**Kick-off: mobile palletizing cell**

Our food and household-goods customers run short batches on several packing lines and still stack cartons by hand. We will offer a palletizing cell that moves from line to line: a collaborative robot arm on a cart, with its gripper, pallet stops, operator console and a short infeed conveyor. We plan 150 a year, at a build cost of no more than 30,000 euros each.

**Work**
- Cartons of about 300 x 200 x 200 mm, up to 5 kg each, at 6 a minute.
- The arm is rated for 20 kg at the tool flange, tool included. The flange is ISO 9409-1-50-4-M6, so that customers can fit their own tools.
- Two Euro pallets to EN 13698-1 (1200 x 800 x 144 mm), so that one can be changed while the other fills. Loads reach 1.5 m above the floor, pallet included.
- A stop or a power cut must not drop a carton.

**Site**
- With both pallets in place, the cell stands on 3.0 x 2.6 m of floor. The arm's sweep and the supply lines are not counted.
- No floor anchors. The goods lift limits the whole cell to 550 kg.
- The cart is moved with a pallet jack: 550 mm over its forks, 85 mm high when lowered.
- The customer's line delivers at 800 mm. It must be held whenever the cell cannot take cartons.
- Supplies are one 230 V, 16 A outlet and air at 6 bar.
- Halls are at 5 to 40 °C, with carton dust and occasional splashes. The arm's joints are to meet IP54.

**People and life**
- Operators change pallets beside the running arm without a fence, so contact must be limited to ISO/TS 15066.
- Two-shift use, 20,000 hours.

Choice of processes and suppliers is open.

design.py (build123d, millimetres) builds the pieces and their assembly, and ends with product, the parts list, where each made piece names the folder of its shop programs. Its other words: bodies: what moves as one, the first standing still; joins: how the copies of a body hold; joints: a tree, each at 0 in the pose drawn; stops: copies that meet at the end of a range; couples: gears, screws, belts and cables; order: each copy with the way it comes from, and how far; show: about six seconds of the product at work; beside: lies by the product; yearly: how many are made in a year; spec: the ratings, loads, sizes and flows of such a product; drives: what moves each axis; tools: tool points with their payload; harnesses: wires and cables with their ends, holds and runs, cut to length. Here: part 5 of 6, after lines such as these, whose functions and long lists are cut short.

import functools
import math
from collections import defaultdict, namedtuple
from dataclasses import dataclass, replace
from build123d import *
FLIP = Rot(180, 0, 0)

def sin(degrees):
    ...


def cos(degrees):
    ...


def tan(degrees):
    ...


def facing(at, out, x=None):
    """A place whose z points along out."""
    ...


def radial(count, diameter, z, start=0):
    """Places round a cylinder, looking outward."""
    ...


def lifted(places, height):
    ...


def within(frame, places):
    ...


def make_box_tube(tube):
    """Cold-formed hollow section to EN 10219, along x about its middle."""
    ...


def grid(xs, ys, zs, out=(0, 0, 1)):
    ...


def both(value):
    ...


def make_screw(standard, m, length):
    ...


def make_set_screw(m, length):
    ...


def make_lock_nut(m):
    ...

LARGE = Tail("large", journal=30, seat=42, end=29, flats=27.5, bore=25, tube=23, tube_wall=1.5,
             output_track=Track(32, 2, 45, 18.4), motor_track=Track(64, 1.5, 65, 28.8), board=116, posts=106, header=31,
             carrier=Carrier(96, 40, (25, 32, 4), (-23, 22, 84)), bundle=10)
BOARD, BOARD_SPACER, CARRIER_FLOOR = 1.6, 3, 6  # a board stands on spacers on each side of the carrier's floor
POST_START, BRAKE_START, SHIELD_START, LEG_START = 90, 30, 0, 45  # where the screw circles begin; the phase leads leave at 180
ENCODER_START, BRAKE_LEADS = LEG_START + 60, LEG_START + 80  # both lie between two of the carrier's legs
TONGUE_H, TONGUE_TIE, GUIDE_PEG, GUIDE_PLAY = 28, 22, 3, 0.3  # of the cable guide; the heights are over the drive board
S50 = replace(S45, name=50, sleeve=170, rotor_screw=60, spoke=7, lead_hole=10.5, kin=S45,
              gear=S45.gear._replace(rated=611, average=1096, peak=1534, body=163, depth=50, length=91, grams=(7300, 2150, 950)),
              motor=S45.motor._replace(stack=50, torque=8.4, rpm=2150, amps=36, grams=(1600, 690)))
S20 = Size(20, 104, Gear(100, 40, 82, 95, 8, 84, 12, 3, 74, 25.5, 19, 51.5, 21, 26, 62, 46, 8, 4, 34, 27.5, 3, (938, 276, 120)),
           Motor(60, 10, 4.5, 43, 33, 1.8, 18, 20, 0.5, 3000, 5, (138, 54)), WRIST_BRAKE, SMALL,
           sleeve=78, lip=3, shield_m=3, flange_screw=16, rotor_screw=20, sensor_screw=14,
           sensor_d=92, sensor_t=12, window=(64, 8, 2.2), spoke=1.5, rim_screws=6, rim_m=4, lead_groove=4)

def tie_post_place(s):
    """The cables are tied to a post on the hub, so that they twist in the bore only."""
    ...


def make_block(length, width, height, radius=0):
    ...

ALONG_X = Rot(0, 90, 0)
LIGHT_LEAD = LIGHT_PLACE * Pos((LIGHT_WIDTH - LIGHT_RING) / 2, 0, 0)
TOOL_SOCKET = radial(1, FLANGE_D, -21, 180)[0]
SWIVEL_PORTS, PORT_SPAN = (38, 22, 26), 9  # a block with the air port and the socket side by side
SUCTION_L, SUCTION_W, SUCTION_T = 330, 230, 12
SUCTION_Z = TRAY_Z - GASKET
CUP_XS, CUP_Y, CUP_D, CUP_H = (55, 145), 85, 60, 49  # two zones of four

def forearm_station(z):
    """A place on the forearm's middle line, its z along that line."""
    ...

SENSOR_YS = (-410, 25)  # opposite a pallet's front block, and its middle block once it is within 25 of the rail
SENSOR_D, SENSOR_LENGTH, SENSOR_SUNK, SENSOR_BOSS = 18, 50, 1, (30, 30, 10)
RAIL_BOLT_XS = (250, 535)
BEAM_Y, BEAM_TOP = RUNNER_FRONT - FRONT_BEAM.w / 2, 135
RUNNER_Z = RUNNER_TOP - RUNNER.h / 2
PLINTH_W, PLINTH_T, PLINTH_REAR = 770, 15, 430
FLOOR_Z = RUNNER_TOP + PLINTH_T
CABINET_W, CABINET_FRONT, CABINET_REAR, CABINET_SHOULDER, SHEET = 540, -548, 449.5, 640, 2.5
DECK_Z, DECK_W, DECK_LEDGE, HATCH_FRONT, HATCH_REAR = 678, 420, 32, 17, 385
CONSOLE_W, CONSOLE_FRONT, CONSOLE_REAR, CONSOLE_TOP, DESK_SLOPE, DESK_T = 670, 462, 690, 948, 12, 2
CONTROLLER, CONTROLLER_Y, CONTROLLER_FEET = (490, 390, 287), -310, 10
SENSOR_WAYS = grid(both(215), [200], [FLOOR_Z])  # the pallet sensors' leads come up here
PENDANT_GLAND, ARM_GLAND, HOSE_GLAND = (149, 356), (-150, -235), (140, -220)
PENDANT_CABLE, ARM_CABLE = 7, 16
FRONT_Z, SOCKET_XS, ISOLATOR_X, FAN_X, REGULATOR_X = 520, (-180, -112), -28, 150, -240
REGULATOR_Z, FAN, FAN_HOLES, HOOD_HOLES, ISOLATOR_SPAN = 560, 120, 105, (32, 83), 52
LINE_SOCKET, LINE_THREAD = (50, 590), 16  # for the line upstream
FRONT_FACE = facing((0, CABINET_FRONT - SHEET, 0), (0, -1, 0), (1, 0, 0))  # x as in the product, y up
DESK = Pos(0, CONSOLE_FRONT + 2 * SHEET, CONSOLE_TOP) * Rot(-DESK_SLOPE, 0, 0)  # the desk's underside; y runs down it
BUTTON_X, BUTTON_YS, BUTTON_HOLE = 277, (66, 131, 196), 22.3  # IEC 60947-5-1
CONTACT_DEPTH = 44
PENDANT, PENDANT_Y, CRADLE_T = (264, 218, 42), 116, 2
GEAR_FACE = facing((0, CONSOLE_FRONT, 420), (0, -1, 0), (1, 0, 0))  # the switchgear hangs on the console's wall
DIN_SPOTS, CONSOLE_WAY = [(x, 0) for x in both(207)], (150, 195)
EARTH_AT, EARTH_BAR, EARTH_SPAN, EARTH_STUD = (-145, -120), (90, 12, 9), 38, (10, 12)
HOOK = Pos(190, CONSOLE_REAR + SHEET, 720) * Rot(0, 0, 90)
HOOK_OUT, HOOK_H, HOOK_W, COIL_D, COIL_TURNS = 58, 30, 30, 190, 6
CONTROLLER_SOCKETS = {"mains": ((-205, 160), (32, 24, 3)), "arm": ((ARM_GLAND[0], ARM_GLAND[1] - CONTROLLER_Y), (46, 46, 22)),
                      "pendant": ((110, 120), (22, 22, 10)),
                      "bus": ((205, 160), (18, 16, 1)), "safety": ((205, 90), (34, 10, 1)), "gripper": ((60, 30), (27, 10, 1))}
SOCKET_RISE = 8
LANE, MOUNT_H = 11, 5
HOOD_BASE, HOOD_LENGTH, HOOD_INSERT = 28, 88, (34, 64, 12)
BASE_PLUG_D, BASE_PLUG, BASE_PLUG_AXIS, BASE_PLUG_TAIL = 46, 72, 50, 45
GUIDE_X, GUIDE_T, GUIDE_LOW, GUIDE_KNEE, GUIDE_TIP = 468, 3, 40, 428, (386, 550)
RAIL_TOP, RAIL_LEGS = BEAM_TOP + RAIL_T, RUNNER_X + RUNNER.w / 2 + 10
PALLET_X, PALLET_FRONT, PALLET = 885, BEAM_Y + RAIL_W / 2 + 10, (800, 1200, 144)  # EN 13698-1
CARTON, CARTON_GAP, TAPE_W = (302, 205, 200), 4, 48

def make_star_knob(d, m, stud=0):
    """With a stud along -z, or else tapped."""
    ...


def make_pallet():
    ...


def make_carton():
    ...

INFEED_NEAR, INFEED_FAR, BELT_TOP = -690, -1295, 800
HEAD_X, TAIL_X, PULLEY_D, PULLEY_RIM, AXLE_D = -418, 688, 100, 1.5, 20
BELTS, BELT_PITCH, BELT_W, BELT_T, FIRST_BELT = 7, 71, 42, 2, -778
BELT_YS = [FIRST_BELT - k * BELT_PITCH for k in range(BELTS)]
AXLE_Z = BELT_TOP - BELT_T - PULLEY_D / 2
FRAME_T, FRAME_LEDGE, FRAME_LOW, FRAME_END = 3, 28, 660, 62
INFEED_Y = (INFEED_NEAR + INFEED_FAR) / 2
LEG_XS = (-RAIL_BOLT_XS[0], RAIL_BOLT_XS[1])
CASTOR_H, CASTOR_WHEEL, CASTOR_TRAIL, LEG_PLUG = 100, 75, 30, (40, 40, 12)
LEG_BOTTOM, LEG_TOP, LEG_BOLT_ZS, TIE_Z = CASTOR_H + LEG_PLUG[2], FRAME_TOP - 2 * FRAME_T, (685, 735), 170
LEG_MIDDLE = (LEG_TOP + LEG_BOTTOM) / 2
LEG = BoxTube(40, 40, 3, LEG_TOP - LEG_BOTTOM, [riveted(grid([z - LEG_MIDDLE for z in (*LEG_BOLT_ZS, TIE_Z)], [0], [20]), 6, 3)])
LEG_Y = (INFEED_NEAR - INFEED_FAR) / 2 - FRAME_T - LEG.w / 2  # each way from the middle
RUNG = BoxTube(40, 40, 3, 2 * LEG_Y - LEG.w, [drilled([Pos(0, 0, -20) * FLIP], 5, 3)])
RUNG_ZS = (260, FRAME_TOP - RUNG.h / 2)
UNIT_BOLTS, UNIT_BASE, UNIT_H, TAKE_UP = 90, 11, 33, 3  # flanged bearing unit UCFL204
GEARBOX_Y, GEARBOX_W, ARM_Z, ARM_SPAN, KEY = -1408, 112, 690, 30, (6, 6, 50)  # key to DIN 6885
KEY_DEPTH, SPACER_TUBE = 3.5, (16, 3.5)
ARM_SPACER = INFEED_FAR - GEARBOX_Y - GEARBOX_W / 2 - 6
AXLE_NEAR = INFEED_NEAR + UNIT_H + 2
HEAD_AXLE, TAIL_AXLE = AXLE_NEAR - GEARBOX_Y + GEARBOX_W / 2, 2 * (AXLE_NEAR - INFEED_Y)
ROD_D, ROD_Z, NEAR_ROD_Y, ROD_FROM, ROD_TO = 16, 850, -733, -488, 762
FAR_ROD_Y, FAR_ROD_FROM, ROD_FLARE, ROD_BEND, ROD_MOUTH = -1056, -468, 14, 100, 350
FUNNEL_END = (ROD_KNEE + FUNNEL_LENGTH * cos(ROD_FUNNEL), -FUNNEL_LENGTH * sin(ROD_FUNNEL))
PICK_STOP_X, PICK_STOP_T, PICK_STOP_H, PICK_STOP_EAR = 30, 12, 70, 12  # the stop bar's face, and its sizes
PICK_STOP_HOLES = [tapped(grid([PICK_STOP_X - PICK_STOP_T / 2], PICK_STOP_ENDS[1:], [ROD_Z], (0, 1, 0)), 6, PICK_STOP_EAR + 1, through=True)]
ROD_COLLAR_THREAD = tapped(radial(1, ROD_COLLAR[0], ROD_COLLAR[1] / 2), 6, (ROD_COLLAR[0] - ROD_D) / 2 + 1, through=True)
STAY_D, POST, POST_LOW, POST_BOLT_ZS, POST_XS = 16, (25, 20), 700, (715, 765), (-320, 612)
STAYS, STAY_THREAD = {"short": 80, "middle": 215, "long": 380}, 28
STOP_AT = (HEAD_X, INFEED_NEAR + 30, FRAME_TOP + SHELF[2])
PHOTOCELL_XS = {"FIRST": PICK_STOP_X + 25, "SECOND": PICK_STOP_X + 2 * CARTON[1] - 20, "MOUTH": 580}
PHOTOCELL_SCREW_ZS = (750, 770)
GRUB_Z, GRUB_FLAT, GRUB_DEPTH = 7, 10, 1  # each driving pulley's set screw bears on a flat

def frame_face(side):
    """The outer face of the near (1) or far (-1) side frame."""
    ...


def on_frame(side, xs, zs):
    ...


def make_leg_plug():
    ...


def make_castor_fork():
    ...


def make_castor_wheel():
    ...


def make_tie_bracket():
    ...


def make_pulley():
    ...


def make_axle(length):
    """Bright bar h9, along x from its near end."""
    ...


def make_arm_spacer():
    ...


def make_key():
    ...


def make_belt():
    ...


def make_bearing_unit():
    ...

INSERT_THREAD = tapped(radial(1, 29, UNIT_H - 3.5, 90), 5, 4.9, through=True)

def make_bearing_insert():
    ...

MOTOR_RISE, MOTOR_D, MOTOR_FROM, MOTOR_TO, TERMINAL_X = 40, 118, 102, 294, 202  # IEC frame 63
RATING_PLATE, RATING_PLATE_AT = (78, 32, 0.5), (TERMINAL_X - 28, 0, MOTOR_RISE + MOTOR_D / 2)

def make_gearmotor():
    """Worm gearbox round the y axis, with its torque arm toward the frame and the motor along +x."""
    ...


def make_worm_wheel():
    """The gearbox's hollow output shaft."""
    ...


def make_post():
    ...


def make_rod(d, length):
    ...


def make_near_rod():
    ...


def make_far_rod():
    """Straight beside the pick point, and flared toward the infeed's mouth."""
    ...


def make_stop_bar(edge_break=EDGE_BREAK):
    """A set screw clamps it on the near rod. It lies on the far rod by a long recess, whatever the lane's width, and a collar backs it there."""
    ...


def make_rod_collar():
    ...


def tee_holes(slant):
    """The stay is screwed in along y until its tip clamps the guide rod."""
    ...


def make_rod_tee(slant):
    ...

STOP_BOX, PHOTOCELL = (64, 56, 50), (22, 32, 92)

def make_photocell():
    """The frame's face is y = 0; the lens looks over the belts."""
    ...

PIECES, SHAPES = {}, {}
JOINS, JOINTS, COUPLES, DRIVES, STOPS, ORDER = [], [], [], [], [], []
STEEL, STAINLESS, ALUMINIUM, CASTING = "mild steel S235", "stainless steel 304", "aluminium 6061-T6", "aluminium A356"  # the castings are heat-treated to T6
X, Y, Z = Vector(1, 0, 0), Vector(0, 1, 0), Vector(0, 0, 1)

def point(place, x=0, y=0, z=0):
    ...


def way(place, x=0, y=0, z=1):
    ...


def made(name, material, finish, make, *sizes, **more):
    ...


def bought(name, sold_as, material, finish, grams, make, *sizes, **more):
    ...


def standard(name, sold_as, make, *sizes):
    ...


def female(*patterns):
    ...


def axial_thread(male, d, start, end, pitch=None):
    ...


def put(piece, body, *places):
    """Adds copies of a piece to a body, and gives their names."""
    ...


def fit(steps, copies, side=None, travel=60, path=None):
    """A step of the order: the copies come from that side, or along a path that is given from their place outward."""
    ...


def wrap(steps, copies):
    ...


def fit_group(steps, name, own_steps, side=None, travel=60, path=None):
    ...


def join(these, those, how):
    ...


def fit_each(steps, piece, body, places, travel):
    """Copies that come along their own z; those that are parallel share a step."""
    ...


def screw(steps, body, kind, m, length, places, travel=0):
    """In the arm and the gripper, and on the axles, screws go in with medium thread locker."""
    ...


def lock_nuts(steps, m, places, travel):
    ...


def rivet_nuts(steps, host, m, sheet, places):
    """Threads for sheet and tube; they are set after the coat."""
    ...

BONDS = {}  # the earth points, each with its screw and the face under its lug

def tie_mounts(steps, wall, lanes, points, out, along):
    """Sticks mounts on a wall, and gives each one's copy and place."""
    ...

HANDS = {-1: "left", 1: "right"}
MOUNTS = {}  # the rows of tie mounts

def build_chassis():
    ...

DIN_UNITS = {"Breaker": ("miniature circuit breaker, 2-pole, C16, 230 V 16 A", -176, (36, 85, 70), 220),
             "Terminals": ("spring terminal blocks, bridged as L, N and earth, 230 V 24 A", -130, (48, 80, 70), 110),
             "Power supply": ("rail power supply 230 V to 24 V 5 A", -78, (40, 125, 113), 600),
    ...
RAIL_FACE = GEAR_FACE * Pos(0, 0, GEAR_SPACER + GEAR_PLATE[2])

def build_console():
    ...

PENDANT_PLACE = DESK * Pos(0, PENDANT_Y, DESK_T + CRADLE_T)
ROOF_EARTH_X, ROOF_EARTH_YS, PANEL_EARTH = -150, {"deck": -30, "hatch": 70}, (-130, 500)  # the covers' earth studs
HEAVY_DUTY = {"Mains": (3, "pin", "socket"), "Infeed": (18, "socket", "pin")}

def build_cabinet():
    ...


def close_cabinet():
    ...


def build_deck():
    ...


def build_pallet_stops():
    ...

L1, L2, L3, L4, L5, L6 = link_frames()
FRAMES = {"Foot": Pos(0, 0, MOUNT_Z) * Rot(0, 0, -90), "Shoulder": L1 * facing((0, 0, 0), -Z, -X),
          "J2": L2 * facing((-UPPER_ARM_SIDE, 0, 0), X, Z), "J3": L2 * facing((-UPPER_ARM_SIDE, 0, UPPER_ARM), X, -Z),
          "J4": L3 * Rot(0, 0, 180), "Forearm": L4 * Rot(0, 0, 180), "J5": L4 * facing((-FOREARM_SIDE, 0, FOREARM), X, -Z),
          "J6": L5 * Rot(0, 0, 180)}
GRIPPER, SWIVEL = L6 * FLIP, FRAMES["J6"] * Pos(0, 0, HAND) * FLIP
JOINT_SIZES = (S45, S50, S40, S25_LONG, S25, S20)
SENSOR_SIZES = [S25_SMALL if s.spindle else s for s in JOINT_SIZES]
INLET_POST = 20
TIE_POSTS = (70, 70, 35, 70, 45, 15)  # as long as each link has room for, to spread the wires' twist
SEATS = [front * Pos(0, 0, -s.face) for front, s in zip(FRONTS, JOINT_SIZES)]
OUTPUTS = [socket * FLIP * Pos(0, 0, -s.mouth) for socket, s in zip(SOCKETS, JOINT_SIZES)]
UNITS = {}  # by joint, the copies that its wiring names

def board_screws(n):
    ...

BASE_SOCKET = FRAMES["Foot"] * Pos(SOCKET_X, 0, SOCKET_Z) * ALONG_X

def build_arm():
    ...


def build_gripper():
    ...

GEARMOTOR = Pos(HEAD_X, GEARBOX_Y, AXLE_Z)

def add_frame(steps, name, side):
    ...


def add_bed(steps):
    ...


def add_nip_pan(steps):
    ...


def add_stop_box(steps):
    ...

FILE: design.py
def build_infeed():
    steps, bright = [], "stainless steel"
    for x, swivel in zip(LEG_XS, (150, 115)):
        own = []
        rungs = put(made("Rung", STAINLESS, bright, make_box_tube, RUNG), "cart", *[Pos(x, INFEED_Y, z) * Rot(0, 0, 90) for z in RUNG_ZS])
        for side in both(1):
            y = INFEED_Y + side * LEG_Y
            leg = fit(own, put(made("Leg", STAINLESS, bright, make_box_tube, LEG), "cart", facing((x, y, LEG_MIDDLE), Y * side, Z)), Y if own else None)
            plug = fit(own, put(made("Leg plug", STAINLESS, bright, make_leg_plug), "cart", Pos(x, y, CASTOR_H)), -Z)
            join(rungs + plug, leg, "weld")
            rivet_nuts(own, leg, 6, LEG.wall, lifted(on_frame(side, [x], (*LEG_BOLT_ZS, TIE_Z)), -FRAME_T))
            if side < 0:
                fit(own, rungs, Y)
        for side in both(1):
            place, sold_as = Pos(x, INFEED_Y + side * LEG_Y, 0) * Rot(0, 0, side * swivel), "swivel castor 75 x 25 with brake, stem M12 x 20, 75 kg"
            fork = bought("Castor fork", sold_as, STEEL, "zinc steel", 260, make_castor_fork, threads=[axial_thread(True, 12, CASTOR_H, CASTOR_H + 20)])
            wheel = bought("Castor wheel", sold_as, "PA6", "black plastic", 90, make_castor_wheel)
            fit(own, put(fork, "cart", place) + put(wheel, "cart", place * Pos(CASTOR_TRAIL, 0, CASTOR_WHEEL / 2) * Rot(90, 0, 0)), -Z, 30)
        if not steps:
            add_frame(steps, "Near frame", 1)
        fit_group(steps, f"trestle at {x}", own, -Y)
        screw(steps, "cart", "ISO7380", 6, 20, on_frame(1, [x], LEG_BOLT_ZS))
    add_frame(steps, "Far frame", -1)
    screw(steps, "cart", "ISO7380", 6, 20, on_frame(-1, LEG_XS, LEG_BOLT_ZS))

    for body, x, length in (("head axle", HEAD_X, HEAD_AXLE), ("tail axle", TAIL_X, TAIL_AXLE)):
        pulleys = [facing((x, y + BELT_PITCH / 2, AXLE_Z), -Y, Z) for y in BELT_YS]
        for place in pulleys:
            fit(steps, put(made("Pulley", "acetal (POM)", "#7f93de plastic", make_pulley), body, place), Z)
        axle = made(body.capitalize(), STAINLESS, bright, make_axle, length)
        fit(steps, put(axle, body, Pos(x, AXLE_NEAR, AXLE_Z) * Rot(0, 0, -90)), -Y, 700)
        grub = standard("Set screw M6x16", "ISO4026 M6x16", make_set_screw, 6, 16)
        tip = AXLE_D / 2 - GRUB_DEPTH * (length == HEAD_AXLE)
        fit_each(steps, grub, body, [p * Pos(tip + 16, 0, GRUB_Z) * ALONG_X for p in pulleys], 50)
        for side in both(1):
            place, sold_as = facing((x, frame_face(side), AXLE_Z), Y * side, X), "two-bolt flange bearing for a 20 mm shaft"
            insert = put(bought("Bearing insert", sold_as, "bearing steel", "bright steel", 80, make_bearing_insert, threads=female(INSERT_THREAD)),
                         body, place)
            fit(steps, put(bought("Bearing unit", sold_as, "cast iron", "dark grey paint", 370, make_bearing_unit), "cart", place) + insert, Y * side, 200)
            fit_each(steps, standard("Set screw M5x5", "ISO4026 M5x5", make_set_screw, 5, 5), body, within(place, lifted(INSERT_THREAD.places, 0.5)), 12)
            screw(steps, "cart", "ISO4762", 10, 30, within(place, grid(both(UNIT_BOLTS / 2), [0], [UNIT_BASE])))
            lock_nuts(steps, 10, within(place * FLIP, grid(both(UNIT_BOLTS / 2), [0], [FRAME_T])), 20)
    add_bed(steps)
    # The belts are welded endless in place, 1% short, which gives 42 N a strand; they are drawn as stretched
    belt = bought("Belt", f"flat conveyor belt {BELT_W} x {BELT_T}, elastic polyurethane", "TPU", "#b07fb4 plastic", 250, make_belt)
    belts = wrap(steps, put(belt, "cart", *grid([(HEAD_X + TAIL_X) / 2], BELT_YS, [AXLE_Z])))
    add_nip_pan(steps)

    key = bought("Axle key", "parallel key DIN 6885 A 6 x 6 x 50", "steel C45", "bright steel", 13, make_key)
    fit(steps, put(key, "head axle", GEARMOTOR * Pos(0, 0, AXLE_D / 2 - KEY_DEPTH) * Rot(0, 0, 90)), Z, 20)
    arm_spots = on_frame(-1, [HEAD_X + x for x in both(ARM_SPAN)], [ARM_Z])
    fit(steps, put(made("Arm spacer", STAINLESS, bright, make_arm_spacer), "cart", *arm_spots), -Y)
    sold_as = "worm gearmotor, size 40, 30 to 1, hollow shaft 20, with IEC 63 induction motor 0.18 kW 230 V, 25 N m at 45 rpm"
    motor = put(bought("Gearmotor", sold_as, "aluminium A380", "#6f93b8 paint", 5900, make_gearmotor), "cart", GEARMOTOR)
    wheel = put(bought("Gearmotor output", sold_as, "steel C45", "bright steel", 700, make_worm_wheel), "head axle", GEARMOTOR * Rot(90, 0, 0))
    plate = put(bought("Rating plate", sold_as, ALUMINIUM, "aluminium", 3, make_block, *RATING_PLATE, 2), "cart", GEARMOTOR * Pos(RATING_PLATE_AT))
    fit(steps, motor + wheel + plate, -Y, 130)
    fit(steps, put(standard("Lock nut M8", "ISO10511 M8", make_lock_nut, 8), "cart", *lifted(arm_spots, ARM_SPACER + 6)), -Z)
    screw(steps, "cart", "ISO4762", 8, 70, [p * FLIP * Pos(0, 0, FRAME_T) for p in arm_spots])
    JOINTS.extend({"name": body, "type": "hinge", "on": "cart", "moves": body, "at": [x, INFEED_Y, AXLE_Z], "axis": [0, -1, 0]}
                  for body, x in (("head axle", HEAD_X), ("tail axle", TAIL_X)))
    COUPLES.append({"follows": "tail axle", "drive": "head axle", "between": [f"Pulley-{BELTS + 1}", "Pulley-1"], "belt": belts[0]})
    DRIVES.append({"joint": "head axle", "by": motor + wheel, "rated": 25, "peak": 45, "speed": 270})

    add_stop_box(steps)
    cell = bought("Photocell", "diffuse photoelectric sensor 24 V with M8 socket", "ABS", "#58a6d8 plastic", 50, make_photocell)
    fit(steps, put(cell, "cart", *[Pos(x, INFEED_NEAR, 0) for x in PHOTOCELL_XS.values()]), Y)
    screw(steps, "cart", "ISO4762", 4, 45, lifted(on_frame(1, PHOTOCELL_XS.values(), PHOTOCELL_SCREW_ZS), PHOTOCELL[1]))
    MOUNTS["frame"] = tie_mounts(steps, "Near frame-1", 1, [(x - 120, INFEED_NEAR, 700) for x in PHOTOCELL_XS.values()], Y, X)
    MOUNTS["rung"] = tie_mounts(steps, "Rung-1", 1, [(LEG_XS[0], y, RUNG_ZS[0] + RUNG.h / 2) for y in (-850, -1150)], Z, -Y)
    build_guide_rods(steps)
    fit(steps, put(made("Tie bracket", STAINLESS, bright, make_tie_bracket), "cart", *grid(LEG_XS, [0], [0])), Y)
    screw(steps, "cart", "ISO7380", 6, 20, on_frame(1, LEG_XS, [TIE_Z]), 160)
    fit_group(ORDER, "infeed", steps, path=[5 * Z, -100 * Y])  # wheeled up to the cart, and its brackets lifted onto the rails
    for x in [x for at in RAIL_BOLT_XS for x in both(at)]:
        bolt = standard("Cap screw M10x30", "ISO4762 M10x30", make_screw, "ISO4762", 10, 30)
        fit(ORDER, put(bolt, "cart", Pos(x, BEAM_Y, RAIL_TOP + FRAME_T * (x in LEG_XS))), path=[150 * Z, math.copysign(1100, x) * X])


def build_guide_rods(steps):
    bright = "stainless steel"
    near = made("Near rod", STAINLESS, bright, make_near_rod), Pos(ROD_FROM, NEAR_ROD_Y, ROD_Z) * ALONG_X
    far = made("Far rod", STAINLESS, bright, make_far_rod), Pos(0, FAR_ROD_Y, ROD_Z)
    flared = FAR_ROD_Y + FUNNEL_END[1] - (POST_XS[1] - FUNNEL_END[0]) * tan(ROD_FLARE)
    for side, (rod, place), holders in ((1, near, [(NEAR_ROD_Y, 0, "short")] * 2), (-1, far, [(FAR_ROD_Y, 0, "long"), (flared, ROD_FLARE, "middle")])):
        turn, own = Rot(0, 0, 90 - 90 * side), []
        posts = [Pos(x, frame_face(side) + side * POST[1] / 2, 0) * turn for x in POST_XS]
        fit(steps, put(made("Post", ALUMINIUM, "aluminium", make_post), "cart", *posts), Y * side, 15)
        screw(steps, "cart", "ISO7380", 6, 35, lifted(on_frame(side, POST_XS, POST_BOLT_ZS), POST[1]))
        fit(own, put(rod, "cart", place))
        if side < 0:
            at = facing((PICK_STOP_X - PICK_STOP_T, FAR_ROD_Y, ROD_Z), -X, Z)
            collar = bought("Rod collar", f"shaft collar DIN 705 A {ROD_D}", STAINLESS, bright, 36, make_rod_collar, threads=female(ROD_COLLAR_THREAD))
            fit(own, put(collar, "cart", at), -X, 520)
            fit_each(own, standard("Set screw M6x8", "ISO4026 M6x8", make_set_screw, 6, 8), "cart", within(at, lifted(ROD_COLLAR_THREAD.places, 2)), 20)
        for x, (y, slant, stay) in zip(POST_XS, holders):
            at = Pos(x, y, ROD_Z) * turn
            tee = made("Slanted tee" if slant else "Rod tee", ALUMINIUM, "aluminium", make_rod_tee, slant)
            fit(own, put(tee, "cart", at), Vector(cos(slant), -sin(slant)) * math.copysign(1, x), 200)
            tip = ROD_D / 2 / cos(slant) + STAY_D / 2 * tan(slant)
            piece = made(f"{stay.capitalize()} stay", STAINLESS, bright, make_rod, STAY_D, STAYS[stay], threads=[axial_thread(True, STAY_D, 0, STAY_THREAD)])
            PIECES[tee]["threads"] = female(tee_holes(slant)[1])
            fit(own, put(piece, "cart", at * facing((0, tip, 0), Y)), Y * side, 40)
        fit_group(steps, rod.lower(), own, path=[-150 * side * Y, 200 * Z])
        knob = bought("Post knob", "star knob 32 with stud M8 x 20", "PA6", "light grey plastic", 20, make_star_knob, 32, 8, 20,
                      threads=[axial_thread(True, 8, 0, -20)])
        fit(steps, put(knob, "cart", *lifted(posts, ROD_Z + STAY_D / 2 + 20)), Z, 30)
    fit(steps, put(made("Stop bar", ALUMINIUM, "aluminium", make_stop_bar), "cart", Pos()), Z, 80)
    fit_each(steps, standard("Set screw M6x12", "ISO4026 M6x12", make_set_screw, 6, PICK_STOP_EAR), "cart", PICK_STOP_HOLES[0].places, 20)


build_chassis()
build_console()
build_cabinet()
build_pallet_stops()
build_deck()
build_arm()
build_gripper()
build_infeed()
close_cabinet()

# ---------------------------------------------------------------- what the cell works on
PALLET_Y, LOAD_FRONT = PALLET_FRONT + PALLET[1] / 2, -228
LOADS = {-1: [(x, LOAD_FRONT + k * (CARTON[1] + CARTON_GAP)) for x in (-742, -742 - CARTON[0] - CARTON_GAP) for k in range(3)],
         1: [(1030, LOAD_FRONT + k * (CARTON[1] + CARTON_GAP)) for k in range(2)]}
LOAD_DROP = SUCTION_T - SUCTION_Z + CUP_H + CARTON[2]  # from the tool flange to a held carton's underside
WAITING = Pos(216, NEAR_ROD_Y - ROD_D / 2 - CARTON[0] / 2 - 2, BELT_TOP) * Rot(0, 0, 90)


def add_carton(place, support, path=(40 * Z,), body="cart"):
    sold_as = "shipping carton 302 x 205 x 200, filled and taped"
    carton = put(bought("Carton", sold_as, "card", "#c4bfa2 paint", 2500, make_carton, prop=True), body, place)
    tape = put(bought("Carton tape", sold_as, "PP", "#cfdcee plastic", 1, make_block, CARTON[0] - 4, TAPE_W, 0.3, prop=True), body,
               place * Pos(0, 0, CARTON[2]))
    fit(ORDER, carton + tape, path=path)
    join(carton, support, "rests")
    return carton + tape


BESIDE = []  # the pallets stand on the floor by the cart, with their loads
for hand_side, load in LOADS.items():
    euro_pallet = bought("Pallet", "Euro pallet 1200 x 800 x 144", "pine", "pine", 25000, make_pallet, prop=True)
    support = fit(ORDER, put(euro_pallet, "cart", Pos(hand_side * PALLET_X, PALLET_Y, 0)), Y, 300)
    BESIDE += support + [name for spot in load for name in add_carton(Pos(*spot, PALLET[2]), support)]
add_carton(WAITING, [f"Belt-{k}" for k in range(1, 5)], (130 * Z, 700 * X))
for held_x in both((CARTON[1] + 1) / 2):  # a pair hangs on the suction cups
    add_carton(GRIPPER * Pos(held_x, 0, -LOAD_DROP) * Rot(0, 0, 90), [], (-10 * Z, -700 * Y), "tool")


# 230 V 16 A: cord, mains hood, isolator, breaker, terminals; from there to controller, power supply and inverter.
#   The earth bar bonds plate, console, chassis and cabinet; doors, service panels, deck and hatch each have a strap to the cabinet,
#   and the infeed a lead from its motor's earth. Away from the rail, mains wires run in sleeves.
# 48 V 50 A: controller, arm cable, base socket, then from drive board to drive board through the joints' bores, as far as the elbow.
#   Lifting 20 kg off the pallet's far corner, with J2 and J3 at full speed, takes 47 A with the losses.
# 48 V 25 A: from a slow fuse on the elbow's board to the three drives of the wrist, on two AWG16 a pole. At rated torque and full speed
#   they take 20 A together, and the fuse bears their peak of 45 A for the controller's 2 s. The CAN bus runs along all this as a twisted pair.
#   In each joint the bundle is tied at both ends of the bore, so that its twist doesn't reach a plug.
#   Each drive board feeds its motor (J3) and brake (J4), and reads its torque board (J5) and, through the header, its two encoders.
#   The torque board amplifies the bridge on the sensor itself, so that volts cross the bore, on a twisted pair.
#   The boards of joints 2 and 6 also give 24 V and the bus (J6) to the light ring and to the tool socket, which this gripper leaves free.
# 24 V 5 A: power supply to IO module; from there to safety controller, fan, desk controls.
# The inverter feeds the gearmotor through the infeed hood. The safety controller reads two stops, each on two channels: the infeed's,
#   and the pendant's as the robot controller passes it on (ARM). Either takes the 24 V off the inverter's STO inputs and opens the safety
#   relay's four contacts: two to the robot controller, which cuts the 48 V (CELL), and two to the line upstream (LINE). The desk resets it.
# Line socket: 1 FEED, 24 V while the line may send cartons, 7 its 0 V; 3 and 4, 5 and 6 the two stop contacts.
# Air, 6 bar: floor line, regulator, dress hose, swivel, distributor, ejectors. The controller's 24 V and signals take the same way,
#   with a valve line and a vacuum switch line for each of the two zones.
#   The ejectors suck unless they are told to release, so neither a stop nor a power cut drops the cartons.
HARNESSES = []
# The free lengths of each harness, from stop to stop along its runs.
FREE_LENGTHS = {"J1 motor": [140], "J1 brake": [75], "J2 motor": [155], "J2 brake": [75], "J3 motor": [135], "J3 brake": [80], "J4 motor": [110],
                "J4 brake": [65], "J5 motor": [115], "J5 brake": [65], "J6 motor": [115], "J6 brake": [65], "Base to J1": [31, 85, 45],
                "J1 to J2": [54, 60, 90, 480, 75, 44, 70, 50, 40, 350, 75, 95, 210], "J2 to J3": [65, 31, 62, 28, 265, 210, 210, 215],
                "J3 to J4": [60, 40, 250, 41, 110, 39], "J4 to J5": [37, 35, 330, 85, 580, 39], "J5 to J6": [37, 35, 232, 60, 100, 39],
                "J6 to tool": [31, 28, 225, 40, 75], "Mains feed": [175, 310, 200, 200, 200, 200, 210, 245], "Inlet link": [200], "Breaker link": [55],
                "Supply link": [75], "Inverter link": [120], "Earth bond": [75], "Cabinet bond": [140], "Chassis bond": [165], "Console bond": [90],
                "Left door strap": [205], "Right door strap": [205], "Controller cord": [165, 200, 200, 245],
                "Inverter output": [235, 200, 200, 200, 200, 340], "24 V feed": [250], "Safety links": [55, 105, 70], "Fieldbus": [180, 200, 200, 175],
                "Safety cable": [250, 200, 200, 310, 275], "Fan lead": [160, 200, 200, 200, 200, 230],
                "Infeed signals": [470, 200, 200, 200, 200, 270, 310, 280, 260], "Desk controls": [285, 505, 100, 70, 100, 205, 100, 70, 100],
                "Pallet sensor 1": [275, 240, 220, 370, 220, 255], "Pallet sensor 2": [280, 360, 235, 255],
                "Pallet sensor 3": [275, 240, 220, 345, 255], "Pallet sensor 4": [285, 330, 255], "Arm cable": [255, 138],
                "Pendant cable": [4570, 445, 395, 280], "Infeed": [50, 315, 310, 665, 595, 435, 380, 165, 110, 110, 110], "Infeed bond": [260],
                "Mains cord": [3405], "Air supply": [3820], "Dress hose": [605, 255, 1600, 1180, 334, 570, 61, 32], "Tool hose": [61, 32, 125, 61, 32],
                "Left tube": [145], "Right tube": [445], "Left valve": [110], "Right valve": [350], "Deck strap": [220], "Hatch strap": [220],
                "Left panel strap": [245], "Right panel strap": [245]}
WRIST_BUS, CAN = ("+48V", "+48V", "CANH", "GND", "GND", "CANL"), ("CANH", "CANL")
NODE = ("+24V", "GND", "CANH", "CANL")
MAINS, PHASES, SWITCH = ("L", "N", "PE"), ("U", "V", "W"), ("+24V", "0V", "SIGNAL")
LOADED = {"+48V", "+24V", "+3V3", "GND", "0V", "BRAKE", "L", "N", *PHASES}
CHANNELS = ("S11", "S12", "S21", "S22")
M8_PINS = (1, 3, 2, 4, 5, 6)  # IEC 60947-5-2: +24 V on 1 and 0 V on 3; a three-pole socket has its signal on 4
WRIST_AMPS = 20
WRIST_CONTACTS = {"amps": 12.5, "mm2": 1.5}  # Micro-Fit+ for AWG16; its sockets are laid out as the plain Micro-Fit's
COLOURS = defaultdict(lambda: "white", {"+48V": "red", "+24V": "red", "+3V3": "orange", "GND": "black", "0V": "blue", "CANH": "yellow", "CANL": "green",
                                        "L": "brown", "N": "blue", "PE": "green-yellow", "U": "brown", "V": "black", "W": "grey"})


def harness(name, after, ends, holds, runs, **load):
    """Each run is a cover, or None, and then its ends, holds and points in turn."""
    lengths, laid = iter(FREE_LENGTHS[name]), []
    for cover, *stops in runs:
        via = [item for stop in stops[:-1] for item in ((stop, next(lengths)) if isinstance(stop, str) else (list(stop),))] + stops[-1:]
        laid.append({"via": via, "cover": cover} if cover else via)
    HARNESSES.append({"name": name, "after": after, "ends": ends, "holds": holds, "runs": laid, **load})


def line(name, after, first, route, last, cover=None, **load):
    """A harness without branches, from end a to end b; its route lists holds and points."""
    holds = {f"hold {k}": stop for k, stop in enumerate(route) if isinstance(stop, dict)}
    stops = [f"hold {k}" if isinstance(stop, dict) else stop for k, stop in enumerate(route)]
    harness(name, after, {"a": first, "b": last}, holds, [(cover, "a", *stops, "b")], **load)


def end(copy, by, place, **more):
    return {"on": copy, "by": by, "at": point(place), "out": way(place), "row": way(place, 1, 0, 0), **more}


def passing(place, **more):
    return {"at": point(place), "along": way(place), **more}


def tied(mount, d, lane=0):
    copy, place = mount
    return passing(place * Pos(0, lane * LANE, MOUNT_H + d / 2) * ALONG_X, tie=copy)


def wires(nets, size, amps, a="a", b="b", first=(1, 1), step=(1, 1)):
    return [[net, f"{a}.{first[0] + k * step[0]}", f"{b}.{first[1] + k * step[1]}", f"{size} {COLOURS[net]}", amps if net in LOADED else 0]
            for k, net in enumerate(nets)]


def contacts(name):
    """The four wires of a two-channel stop."""
    return [f"{name}{channel}{side}" for channel in "12" for side in "AB"]


def cable(kind, d, nets=(), amps=0, a="a", b="b", pins=((), ())):
    """pins: those of its two ends, where they don't count up from 1."""
    cores = [[net, *[str(row[k] if row else k + 1) for row in pins], COLOURS[net], amps if net in LOADED else 0] for k, net in enumerate(nets)]
    return [{"kind": kind, "d": d, "from": a, "to": b, **({"cores": cores} if cores else {})}]


# ---------------------------------------------------------------- in the arm
def socket(n, ref, **more):
    return {"board": UNITS[n]["board"], "ref": ref, **more}


def over_board(n, x, y, z):
    return SEATS[n - 1] * Pos(0, 0, JOINT_SIZES[n - 1].drive_z - BOARD) * FLIP * Pos(x, y, z)


def pair(nets, amps, a, b, pins=((), ())):
    return cable("2x0.05 twisted pair, PTFE robot cable", 1, nets, amps, a, b, pins)


def main_bus(a, b):
    """Four wires a pole, between two large drive boards."""
    return wires(("+48V",) * 4 + ("GND",) * 4, "AWG14 PTFE", 12.5, a, b)


def torque_pairs(n):
    ends = f"torque {n}", f"sensor {n}"
    return pair(("+3V3", "GND"), 0.01, *ends) + pair(("SENSE_P", "SENSE_N"), 0, *ends, [(3, 4)] * 2)

def through_bore(n, onward, **later):
    """Ends, holds and runs from a drive board through its joint's bore to the tie post, and on to the torque board."""
    s, output = SENSOR_SIZES[n - 1], OUTPUTS[n - 1]
    post = output * tie_post_place(s)
    ends = {f"{name} {n}": socket(n, ref, **later) for name, ref in (onward | {"torque": "J5"}).items()}
    start, loop = passing(over_board(n, 0, 0, TONGUE_TIE), tie=UNITS[n]["guide"], **later), []
    if n == 1:
        x, y, _ = (over_board(1, 0, 0, 0).inverse() * board_screws(1)[-1]).position
        start = passing(over_board(1, 0.86 * x, 0.86 * y, TIE_POSTS[0] - 8), tie=UNITS[1]["rear post"])
        loop = [point(over_board(1, 0.43 * x, 0.43 * y, 115)), point(over_board(1, 0, 0, 90))]
    holds = {f"bore {n}": start,
             f"post {n}": passing(post * (Pos(0, 5, 9) * ALONG_X if s is S20 else Pos(-7.5 if n < 3 else -5.8, 0, TIE_POSTS[n - 1] - 8)),
                                  tie=UNITS[n]["post"], **later)}
    runs = [(None, name, f"bore {n}") for name in ends]
    runs += [(None, f"bore {n}", *loop, point(output, z=s.encoder_z), point(output, z=s.sensor_top), f"post {n}"), (None, f"post {n}", f"sensor {n}")]
    return ends | {f"sensor {n}": {"board": UNITS[n]["amplifier"], "ref": "J1", **later}}, holds, runs


def inlet_tie(n):
    """The wires that come from a housing's branch turn in over the drive board's rim, and are tied to the post there."""
    beside = Rot(0, 0, 120 - POST_START) * Pos(0, -3 - JOINT_SIZES[n - 1].tail.bundle / 2, INLET_POST - 4) * Rot(0, -55, 0)
    return passing(board_screws(n)[-1] * beside, tie=UNITS[n]["rear post"], after=UNITS[n]["screw"])


def beside_motor(n):
    """Their way past the motor and the board carrier."""
    s = JOINT_SIZES[n - 1]
    turned_seat = SEATS[n - 1] * Rot(0, 0, -20)
    return [point(turned_seat, max(s.sleeve_rear, s.tail.board) / 2 + 5, 0, s.brake_end), point(turned_seat, (s.tail.board + s.tail.bundle) / 2 + 1, 0, s.drive_z)]


def wire_joint(n):
    s, seat, units = JOINT_SIZES[n - 1], SEATS[n - 1], UNITS[n]
    large, rim = s.tail is LARGE, max(s.sleeve_rear, s.tail.board) / 2
    leads = seat * radial(1, s.motor.od - 2 * s.motor.rim, s.lead_z, 180)[0]
    line(f"J{n} motor", units["screw"], end(units["stator"], "lead", leads, pitch=0.5),
         [point(seat, -rim - 5, 0, s.lead_z - 6), point(over_board(n, -rim - 4, 0, 8))], socket(n, "J3", fitted_in_place=True),
         wires=wires(PHASES * 2, f"AWG{12 if s is S50 else 16} PTFE", s.motor.amps / 2) if large else wires(PHASES, "AWG18 PTFE", s.motor.amps))
    turn = Rot(0, 0, BRAKE_LEADS)
    line(f"J{n} brake", units["screw"], end(units["brake"], "lead", seat * radial(1, s.brake.od, s.brake_end + 4, BRAKE_LEADS)[0], pitch=1.2),
         [point(seat * turn, s.tail.board / 2 + 3, 0, z) for z in (s.encoder_z, s.drive_z - 8)], socket(n, "J4"),
         wires=wires(("+24V", "BRAKE"), "AWG24 PTFE", 0.6))


def wire_arm():
    for n in range(1, 7):
        wire_joint(n)
    inside = BASE_SOCKET * Pos(0, 0, -10) * FLIP
    harness("Base to J1", UNITS[1]["screw"], {"base": end("Base socket-1", "lead", inside, pitch=2), "bus": socket(1, "J1"), "can": socket(1, "J9")},
            {"fork": passing(inside * Pos(0, 0, 30))}, [(None, "base", "fork"), (None, "fork", "bus"), (None, "fork", "can")],
            wires=wires(("+48V",) * 3, "AWG12 PTFE", 16.7, "base", "bus") + wires(("GND",) * 3, "AWG12 PTFE", 16.7, "base", "bus", (4, 5)),
            cables=pair(CAN, 0, "base", "can", ((7, 8), ())))

    ends, holds, runs = through_bore(1, {"bus": "J2", "can": "J10"})
    far_ends, far_holds, far_runs = through_bore(2, {"bus": "J2", "can": "J10", "node": "J6"}, after="@J2")
    ends |= far_ends | {"light": end("Light ring-1", "JST GH 4", FRAMES["Shoulder"] * Pos(LIGHT_LEAD.position))}
    for n in (1, 2):  # these housings don't pass the bores
        ends[f"bus {n}"]["fitted_in_place"] = True
    runs += far_runs + [(None, "post 1", "post 2"), ("sleeve", "post 2", point(L1, 0, 40, 50), "light")]
    harness("J1 to J2", UNITS[1]["screw"], ends, holds | far_holds, runs,
            wires=main_bus("bus 1", "bus 2") + wires(NODE[:2], "AWG26 PTFE", 0.1, "node 2", "light"),
            cables=pair(CAN, 0, "can 1", "can 2") + pair(CAN, 0, "node 2", "light", [(3, 4)] * 2) + torque_pairs(1) + torque_pairs(2))

    # This harness is tied into the upper arm's tube before the housings are bonded on
    ends = {f"{name} {n}": socket(n, ref, after=UNITS[n]["screw"]) for n, refs in ((2, ("J1", "J9")), (3, ("J2", "J10")))
            for name, ref in zip(("bus", "can"), refs)}
    ties = {f"tube {k}": tied(mount, LARGE.bundle) for k, mount in enumerate(MOUNTS["upper arm"], 1)}
    harness("J2 to J3", MOUNTS["upper arm"][-1][0], ends, ties | {f"inlet {n}": inlet_tie(n) for n in (2, 3)},
            [(None, name, f"inlet {name[-1]}") for name in ends] + [("braid", "inlet 2", *beside_motor(2)[::-1], *ties, *beside_motor(3), "inlet 3")],
            wires=main_bus("bus 2", "bus 3"), cables=pair(CAN, 0, "can 2", "can 3"))

    forearm = [point(FRAMES["Forearm"] * forearm_station(z)) for z in (300, 400, 500, 620)]
    for n, outlet, between in ((3, "J8", []), (4, "J2", forearm), (5, "J2", [])):
        ends, holds, runs = through_bore(n, {"bus": outlet})
        ends[f"bus {n}"] |= WRIST_CONTACTS | {"fitted_in_place": True}
        ends["next"] = socket(n + 1, "J1", after=UNITS[n + 1]["screw"], **WRIST_CONTACTS)
        holds["inlet"] = inlet_tie(n + 1)
        runs += [("braid", f"post {n}", *between, *beside_motor(n + 1), "inlet"), (None, "inlet", "next")]
        power = [wire for wire in wires(WRIST_BUS, "AWG16 PTFE torsion", WRIST_AMPS / 2, f"bus {n}", "next") if wire[0] not in CAN]
        if n == 3:  # from behind the fuse
            power = [[net.replace("+48V", "+48V_WRIST>+48V"), *rest] for net, *rest in power]
        harness(f"J{n} to J{n + 1}", UNITS[n]["screw"], ends, holds, runs, wires=power,
                cables=pair(CAN, 0, f"bus {n}", "next", [(3, 6)] * 2) + torque_pairs(n))

    ends, holds, runs = through_bore(6, {"node": "J6"})
    ends["tool"] = end("Tool socket-1", "solder", L6 * TOOL_SOCKET * Pos(0, 0, -6) * FLIP, pitch=1.5)
    harness("J6 to tool", UNITS[6]["screw"], ends, holds, runs + [(None, "post 6", point(L6, -22, -22, -21), point(L6, -12, -10, -20), "tool")],
            wires=wires(NODE[:2], "AWG24 PTFE", 0.5, "node 6", "tool", step=(1, 2)),
            cables=pair(CAN, 0, "node 6", "tool", ((3, 4), M8_PINS[2:4])) + torque_pairs(6))


# ---------------------------------------------------------------- in the cabinet
CABINET_OPEN = "Air regulator-1"  # the cabinet is wired from above, before the deck goes on
WALL_TIES = ("front", "second", "third", "fourth", "rear")
TOP, BOTTOM, NEAR_TIER, FAR_TIER = 1, -1, 0.3, 0.6
MAINS_AMPS = 14.5


def terminal(unit, side, x=0, tier=FAR_TIER, pitch=5):
    """A row of terminals in the top or bottom of a unit on the rail."""
    _, along, (_, height, depth), _ = DIN_UNITS[unit]
    return end(f"{unit}-1", "ferrule", RAIL_FACE * facing((along + x, side * height / 2, tier * depth), Y * side, X), pitch=pitch)


def earth_way(side, x):
    return end("Earth bar-1", "ferrule", RAIL_FACE * Pos(*EARTH_AT) * facing((x, side * EARTH_BAR[1] / 2, EARTH_BAR[2] / 2), Y * side, X))


def earth_lug(name):
    bolt, face = BONDS[name]
    return end(bolt, "ring M6", face * facing((0, 0, 0), X, Z))


def behind_front(copy, x, z, pitch=6):
    return end(copy, "ferrule", FRONT_FACE * Pos(x, FRONT_Z + z) * FLIP, pitch=pitch)


def controller_socket(name, by, **more):
    return end("Controller-1", by, Pos(0, CONTROLLER_Y, FLOOR_Z + CONTROLLER_FEET + CONTROLLER[2] + SOCKET_RISE) * Pos(*CONTROLLER_SOCKETS[name][0]), **more)


def along_wall(side, lane, d, start=0):
    """Ties from front to rear; the lanes count from the lowest."""
    return [tied(mount, d, side * (1.5 - lane)) for mount in MOUNTS["wall", side][start:]]


def through_gland(thread, at):
    return passing(Pos(*at, DECK_Z + SHEET + 7), by=f"Gland M{thread}-1")


def wire_mains():
    inlet, outlet = SOCKET_XS
    ties = dict(zip(WALL_TIES, along_wall(-1, 1, 8.5)))
    harness("Mains feed", CABINET_OPEN,
            {"earth in": behind_front("Mains bulkhead-1", inlet, 20), "switch": behind_front("Isolator-1", ISOLATOR_X, 15),
             "breaker": terminal("Breaker", TOP, pitch=18), "earth": terminal("Terminals", TOP, -12, NEAR_TIER)}, ties,
            [(None, "earth in", "front"), ("sleeve", "switch", (-120, -490, 590), "front"), ("sleeve", *ties), ("sleeve", "rear", "breaker"),
             (None, "rear", "earth")],
            wires=wires(MAINS[:2], "2.5 mm2", MAINS_AMPS, "switch", "breaker") + wires(MAINS[2:], "2.5 mm2", 0, "earth in", "earth"))
    for name, first, last, nets, amps in (
            ("Inlet link", behind_front("Mains bulkhead-1", inlet, -20), behind_front("Isolator-1", ISOLATOR_X, -20), MAINS[:2], MAINS_AMPS),
            ("Breaker link", terminal("Breaker", BOTTOM, pitch=18), terminal("Terminals", BOTTOM, -12), MAINS[:2], MAINS_AMPS),
            ("Supply link", terminal("Terminals", BOTTOM, 12), terminal("Power supply", BOTTOM), MAINS, 0.7),
            ("Inverter link", terminal("Terminals", BOTTOM, 12, NEAR_TIER), terminal("Inverter", BOTTOM, -18, NEAR_TIER), MAINS, 2.5),
            ("Earth bond", terminal("Terminals", BOTTOM, -12, NEAR_TIER), earth_way(TOP, 20), MAINS[2:], 0),
            *[(f"{name.capitalize()} bond", earth_way(BOTTOM, x), earth_lug(name), MAINS[2:], 0)
              for name, x in (("cabinet", -20), ("chassis", 0), ("console", 20))]):
        line(name, CABINET_OPEN, first, [], last, "sleeve" if name == "Inlet link" else None, wires=wires(nets, "2.5 mm2", amps))
    for side, hand in HANDS.items():
        line(f"{hand.capitalize()} door strap", CABINET_OPEN, earth_lug(f"{hand} jamb"), [(side * 225, 375, 400)], earth_lug(f"{hand} door"),
             wires=wires(MAINS[2:], "2.5 mm2 flex", 0))
    for cover in (*ROOF_EARTH_YS, *(f"{hand} panel" for hand in HANDS.values())):  # each is long enough to be screwed on before its cover is
        line(f"{cover.capitalize()} strap", CABINET_OPEN, earth_lug(f"{cover} wall"), [], earth_lug(cover), wires=wires(MAINS[2:], "2.5 mm2 flex", 0))
    line("Controller cord", CABINET_OPEN, controller_socket("mains", "C19"), along_wall(-1, 0, 8.5, 2), terminal("Terminals", TOP, 12),
         cables=cable("3x2.5 cable", 8.5, MAINS, 11.3))
    line("Inverter output", CABINET_OPEN, behind_front("Infeed bulkhead-1", outlet, 20), along_wall(-1, 2, 7.5), terminal("Inverter", TOP),
         cables=cable("4x1 screened cable", 7.5, (*PHASES, "PE"), 1.1))


def wire_controls():
    line("24 V feed", CABINET_OPEN, terminal("Power supply", TOP, 0, NEAR_TIER), [], terminal("IO module", TOP, -40, NEAR_TIER),
         wires=wires(SWITCH[:2], "1 mm2", 2))
    harness("Safety links", CABINET_OPEN,
            {"io": terminal("IO module", BOTTOM, -35, NEAR_TIER, 3.5), "safety": terminal("Safety controller", BOTTOM),
             "inverter": terminal("Inverter", BOTTOM, 15, pitch=3.5)},
            {"fork": passing(RAIL_FACE * facing((DIN_UNITS["Safety controller"][1], -105, 69), Y))},
            [(None, "safety", "fork"), (None, "fork", "io"), (None, "fork", "inverter")],
            wires=wires(("+24V", "0V", "RESET", "STOPPED"), "0.5 mm2", 0.4, "io", "safety")
            + wires(("STO1", "STO2", "0V"), "0.5 mm2", 0.05, "safety", "inverter", (5, 1)) + wires(("RUN", "0V"), "0.5 mm2", 0.1, "io", "inverter", (5, 4)))
    line("Fieldbus", CABINET_OPEN, controller_socket("bus", "RJ45"), along_wall(1, 0, 6, 2),
         end("IO module-1", "RJ45", RAIL_FACE * facing((DIN_UNITS["IO module"][1] + 37, 45, 42), Y, X)), cables=cable("Cat6", 6))
    ties = dict(zip(WALL_TIES[2:], along_wall(1, 1, 9, 2)))
    harness("Safety cable", CABINET_OPEN,
            {"robot": controller_socket("safety", "pluggable 3.81 8"), "safety": terminal("Safety controller", TOP, 0, NEAR_TIER),
             "relay": terminal("Safety relay", TOP, 0, NEAR_TIER)},
            ties, [(None, "robot", *ties), (None, "rear", "safety"), (None, "rear", "relay")],
            cables=cable("4x0.34 cable", 5, contacts("ARM"), 0, "robot", "safety")
            + cable("4x0.34 cable", 5, contacts("CELL"), 0, "robot", "relay", (range(5, 9), ())))
    fan = FRONT_FACE * facing((FAN_X + FAN / 2, FRONT_Z + 30, -SHEET - 18), X, Y)
    line("Fan lead", CABINET_OPEN, end("Fan-1", "lead", fan, pitch=1.5), along_wall(1, 2, 3), terminal("IO module", TOP, 5, pitch=3.5), "twisted",
         wires=wires(SWITCH[:2], "0.25 mm2", 0.2))
    ties = dict(zip(WALL_TIES, along_wall(1, 3, 11)))
    harness("Infeed signals", CABINET_OPEN,
            {"socket": behind_front("Infeed bulkhead-1", SOCKET_XS[1], 0, 4), "safety": terminal("Safety controller", TOP),
             "line": end("Line socket-1", "solder", FRONT_FACE * Pos(*LINE_SOCKET, -10) * FLIP, pitch=1.5), "relay": terminal("Safety relay", TOP),
             "io": terminal("IO module", TOP, -25, pitch=3.5)},
            ties, [("sleeve", "socket", (60, -450, 600), *ties), ("sleeve", "line", "front"), *[("sleeve", "rear", unit) for unit in ("safety", "relay", "io")]],
            wires=wires(CHANNELS, "0.5 mm2", 0, "socket", "safety") + wires((*SWITCH[:2] * 2, *PHOTOCELL_XS), "0.5 mm2", 0.15, "socket", "io", (5, 1))
            + wires(("FEED", "0V"), "0.25 mm2", 0.05, "line", "io", (1, 8), (6, 1)) + wires(contacts("LINE"), "0.25 mm2", 0, "line", "relay", (3, 1)))

    ends, load = {"io": terminal("IO module", TOP, 10, NEAR_TIER, 3.5)}, []
    holds = {"wall": tied(MOUNTS["console"][0], 7)}
    runs = [("spiral", "io", point(GEAR_FACE, *CONSOLE_WAY), "wall")]
    for k, (side, hand) in enumerate(HANDS.items()):
        holds[hand] = passing(DESK * Pos(side * BUTTON_X, BUTTON_YS[1], -CONTACT_DEPTH - 70))
        runs.append(("spiral", "wall", hand))
        for row, nets in enumerate((("+24V", "RESET", "READY", "0V"), ("+24V", "SELECT"), ("FULL", "0V"))):
            name, back = f"{hand} {row + 1}", DESK * Pos(side * BUTTON_X, BUTTON_YS[row], DESK_T - CONTACT_DEPTH) * FLIP
            ends[name] = end(f"Contact block-{2 * row + k + 1}", "ferrule", back, pitch=6)
            runs.append((None, hand, name))
            load += wires([net if net in LOADED else f"{net} {hand}" for net in nets], "0.25 mm2", 0.05, name, "io", (1, len(load) + 1))
    harness("Desk controls", "IO module-1", ends, holds, runs, wires=load)

    for k, (side, y) in enumerate((side, y) for side in both(1) for y in SENSOR_YS):
        lane = k % 2 - 0.5
        back, hole = facing((side * (GUIDE_X - SENSOR_LENGTH), y, RUNNER_Z), -X * side, Y), SENSOR_WAYS[k // 2] * Pos(0, LANE * lane)
        route = [tied(mount, 4.3, -side * lane) for mount in MOUNTS["runner", side] if mount[1].position.Y > y]
        route += [point(hole, z=-PLINTH_T - 5), point(hole, z=5)]
        route += [tied(mount, 4.3, 1.5 - k) for mount in MOUNTS["floor"][side < 0::-1]]
        line(f"Pallet sensor {k + 1}", "@right rail", end(f"Pallet sensor-{k + 1}", "lead", back, pitch=1), route,
             terminal("IO module", BOTTOM, 16 * k - 12, pitch=3.5), cables=cable("3x0.25 cable", 4.3, (*SWITCH[:2], f"PALLET {k + 1}"), 0.05))


# ---------------------------------------------------------------- outside
def hood_plug(name):
    poles, _, insert = HEAVY_DUTY[name]
    outlet = FRONT_FACE * facing((dict(zip(HEAVY_DUTY, SOCKET_XS))[name], FRONT_Z - 60, HOOD_BASE + 45), -Y, X)
    return end(f"{name} bulkhead-1", f"heavy-duty {poles}+PE", outlet, drawn=f"{name} hood-1", amps=16, keyed=f"{insert} insert with {poles} poles")


def open_end(x, y, z):
    return {"by": "open", "at": [x, y, z], "out": [-1, 0, 0]}


def wire_outside():
    outlet = BASE_SOCKET * facing((0, -BASE_PLUG_TAIL, 6 + BASE_PLUG_AXIS), -Y, X)
    hybrid = cable("9x4 screened hybrid cable with a twisted pair", ARM_CABLE, ("+48V",) * 3 + ("GND",) * 3 + (*CAN, "PE"), 16.7)
    for core in hybrid[0]["cores"][6:8]:
        core[3] += " 0.5 mm2"
    line("Arm cable", "Base plug-1", end("Base socket-1", "M40 9", outlet, drawn="Base plug-1"), [through_gland(25, ARM_GLAND)],
         controller_socket("arm", "M40 9", fitted_in_place=True), cables=hybrid)
    outlet = PENDANT_PLACE * facing((PENDANT[0] / 2, -70, PENDANT[2] / 2), X, Y)
    coil = [point(HOOK * Pos(HOOK_OUT - 7 - 1.1 * PENDANT_CABLE * turn / 360, 0, SHEET + 9 - COIL_D / 2) * Rot(-turn, 0, 0), y=COIL_D / 2)
            for turn in range(-90, 360 * COIL_TURNS - 179, 45)]
    line("Pendant cable", "@hatch", end("Pendant-1", "lead", outlet, pitch=0.5),
         [(240, 500, 965), (335, 520, 950), (338, 660, 820), (310, 735, 770), *coil, (320, 705, 700), (350, 650, 720), (345, 510, 730),
          tied(MOUNTS["corner"][0], PENDANT_CABLE), (320, 435, 915), (230, 390, 810), through_gland(16, PENDANT_GLAND),
          tied(MOUNTS["pedestal"][0], PENDANT_CABLE)],
         controller_socket("pendant", "M12 12", fitted_in_place=True),
         cables=cable("10x0.25 screened cable", PENDANT_CABLE, (*SWITCH[:2], *CHANNELS, "TX+", "TX-", "RX+", "RX-"), 0.6))

    # In the infeed's hood: 1 to 3 the motor, 8 to 11 the stop button, 16 to 18 their signals
    stop = Pos(*STOP_AT) * facing((15, STOP_BOX[1] / 2, STOP_BOX[2] / 2), Y, Z)
    ends = {"plug": hood_plug("Infeed"), "motor": end("Gearmotor-1", "screw", GEARMOTOR * Pos(TERMINAL_X, -85, MOTOR_RISE - 40) * FLIP, pitch=1),
            "stop": end("Stop box-1", "M12 4", stop, exit=[1, 0, 0])}
    holds = {"fork": passing(FRONT_FACE * facing((SOCKET_XS[1], FRONT_Z - 110, HOOD_BASE + 45), Y))}
    holds |= {f"rung {k}": tied(mount, 7.5) for k, mount in enumerate(MOUNTS["rung"])}
    holds |= {f"frame {k}": tied(mount, d) for k, (mount, d) in enumerate(zip(MOUNTS["frame"], (9, 7.5, 4.3)))}
    runs = [("sleeve", "plug", "fork"), (None, "fork", "rung 0", "rung 1", (-190, -1300, 330), "motor"),
            (None, "fork", (-230, -660, 450), (-280, -655, 720), "stop"),
            (None, "fork", (-60, -660, 400), (-120, -655, 640), "frame 0", "frame 1", "frame 2")]
    load = (cable("4x1 screened cable", 7.5, (*PHASES, "PE"), 1.1, "plug", "motor", ((1, 2, 3, "PE"), ()))
            + cable("4x0.34 cable", 5, CHANNELS, 0, "plug", "stop", (range(8, 12), ())))
    for k, (signal, x) in enumerate(PHOTOCELL_XS.items()):
        back = facing((x - PHOTOCELL[0] / 2, INFEED_NEAR + PHOTOCELL[1] / 2, PHOTOCELL_SCREW_ZS[0] + 10), -X, Y)
        ends[f"cell {k}"] = end(f"Photocell-{k + 1}", "M8 3", back)
        runs.append((None, f"frame {k}", f"cell {k}"))
        load += cable("3x0.25 cable", 4.3, (*SWITCH[:2], signal), 0.05, "plug", f"cell {k}", ((*((14, 15) if k else (12, 13)), 16 + k), (1, 3, 4)))
    harness("Infeed", "@infeed", ends, holds, runs, cables=load)
    line("Infeed bond", "@infeed", end("Gearmotor-1", "screw", GEARMOTOR * Pos(TERMINAL_X + 25, -85, MOTOR_RISE - 40) * FLIP), [], earth_lug("infeed"),
         wires=wires(MAINS[2:], "2.5 mm2 flex", 0))

    line("Mains cord", "@infeed", hood_plug("Mains"), [(-180, -640, 120), (-100, -760, 5), (700, -850, 5), (957, -952, 5), (1243, -1115, 5), (2150, -1365, 5)],
         open_end(2620, -1410, 5), cables=cable("3x2.5 white cable", 10, MAINS, MAINS_AMPS, pins=((1, 2, "PE"), ())))
    inlet = FRONT_FACE * facing((REGULATOR_X - 21, REGULATOR_Z, 38), -X, Y)
    line("Air supply", "@infeed", end("Air regulator-1", "fitting", inlet),
         [(-330, -620, 480), (-370, -660, 100), (-330, -820, 6), (100, -960, 6), (955, -1051, 6), (1243, -1135, 6), (2150, -1405, 6)],
         open_end(2620, -1445, 5), cables=cable("white PU hose 10x8", 10))


# The dress hose's slack for J1 and J2, for J3 and J4, and for J5; the swivel takes the turning of J6.
# The loops are cut for two turns of J4 and all that the gripper leaves of J5; a fitter who limits these axes draws them in closer
BASE_LOOP = [(130, -260, 830), (30, -360, 850), (-180, -380, 820), (-310, -310, 890), (-240, -200, 1010), (-50, -225, 1130), (-70, -270, 1330)]
ELBOW_LOOP = [(-140, -410, 1720), (-120, -490, 1620), (-70, -450, 1500), (50, -340, 1490), (120, -310, 1640), (150, -380, 1810), (130, -490, 1875)]
WRIST_LOOP = [(-20, -930, 1660), (10, -1010, 1670), (60, -1080, 1600), (125, -1105, 1480)]
ZONE_NETS = {hand: ("+24V", "0V", f"RELEASE {hand}", f"HELD {hand}") for hand in HANDS.values()}
GRIPPER_NETS = ZONE_NETS["left"] + ZONE_NETS["right"][2:]
BREAKOUT = 60  # from a pair of ports to where the conduit begins


def port_pair(name, copy, place):
    """Ends, breakout and runs where hose and cable leave the conduit for their two ports."""
    ends = {f"{name} air": end(copy, "fitting", place * Pos(PORT_SPAN, 0)), f"{name} plug": end(copy, "M8 6", place * Pos(-PORT_SPAN, 0))}
    return ends, {name: passing(place * Pos(0, 0, BREAKOUT))}, [(None, name, port) for port in ends]


def hose_and_cable(first, last):
    return (cable("PU hose 10x8", 10, a=f"{first} air", b=f"{last} air")
            + cable("6x0.14 robot cable", 4.8, GRIPPER_NETS, 0.3, f"{first} plug", f"{last} plug", [M8_PINS] * 2))
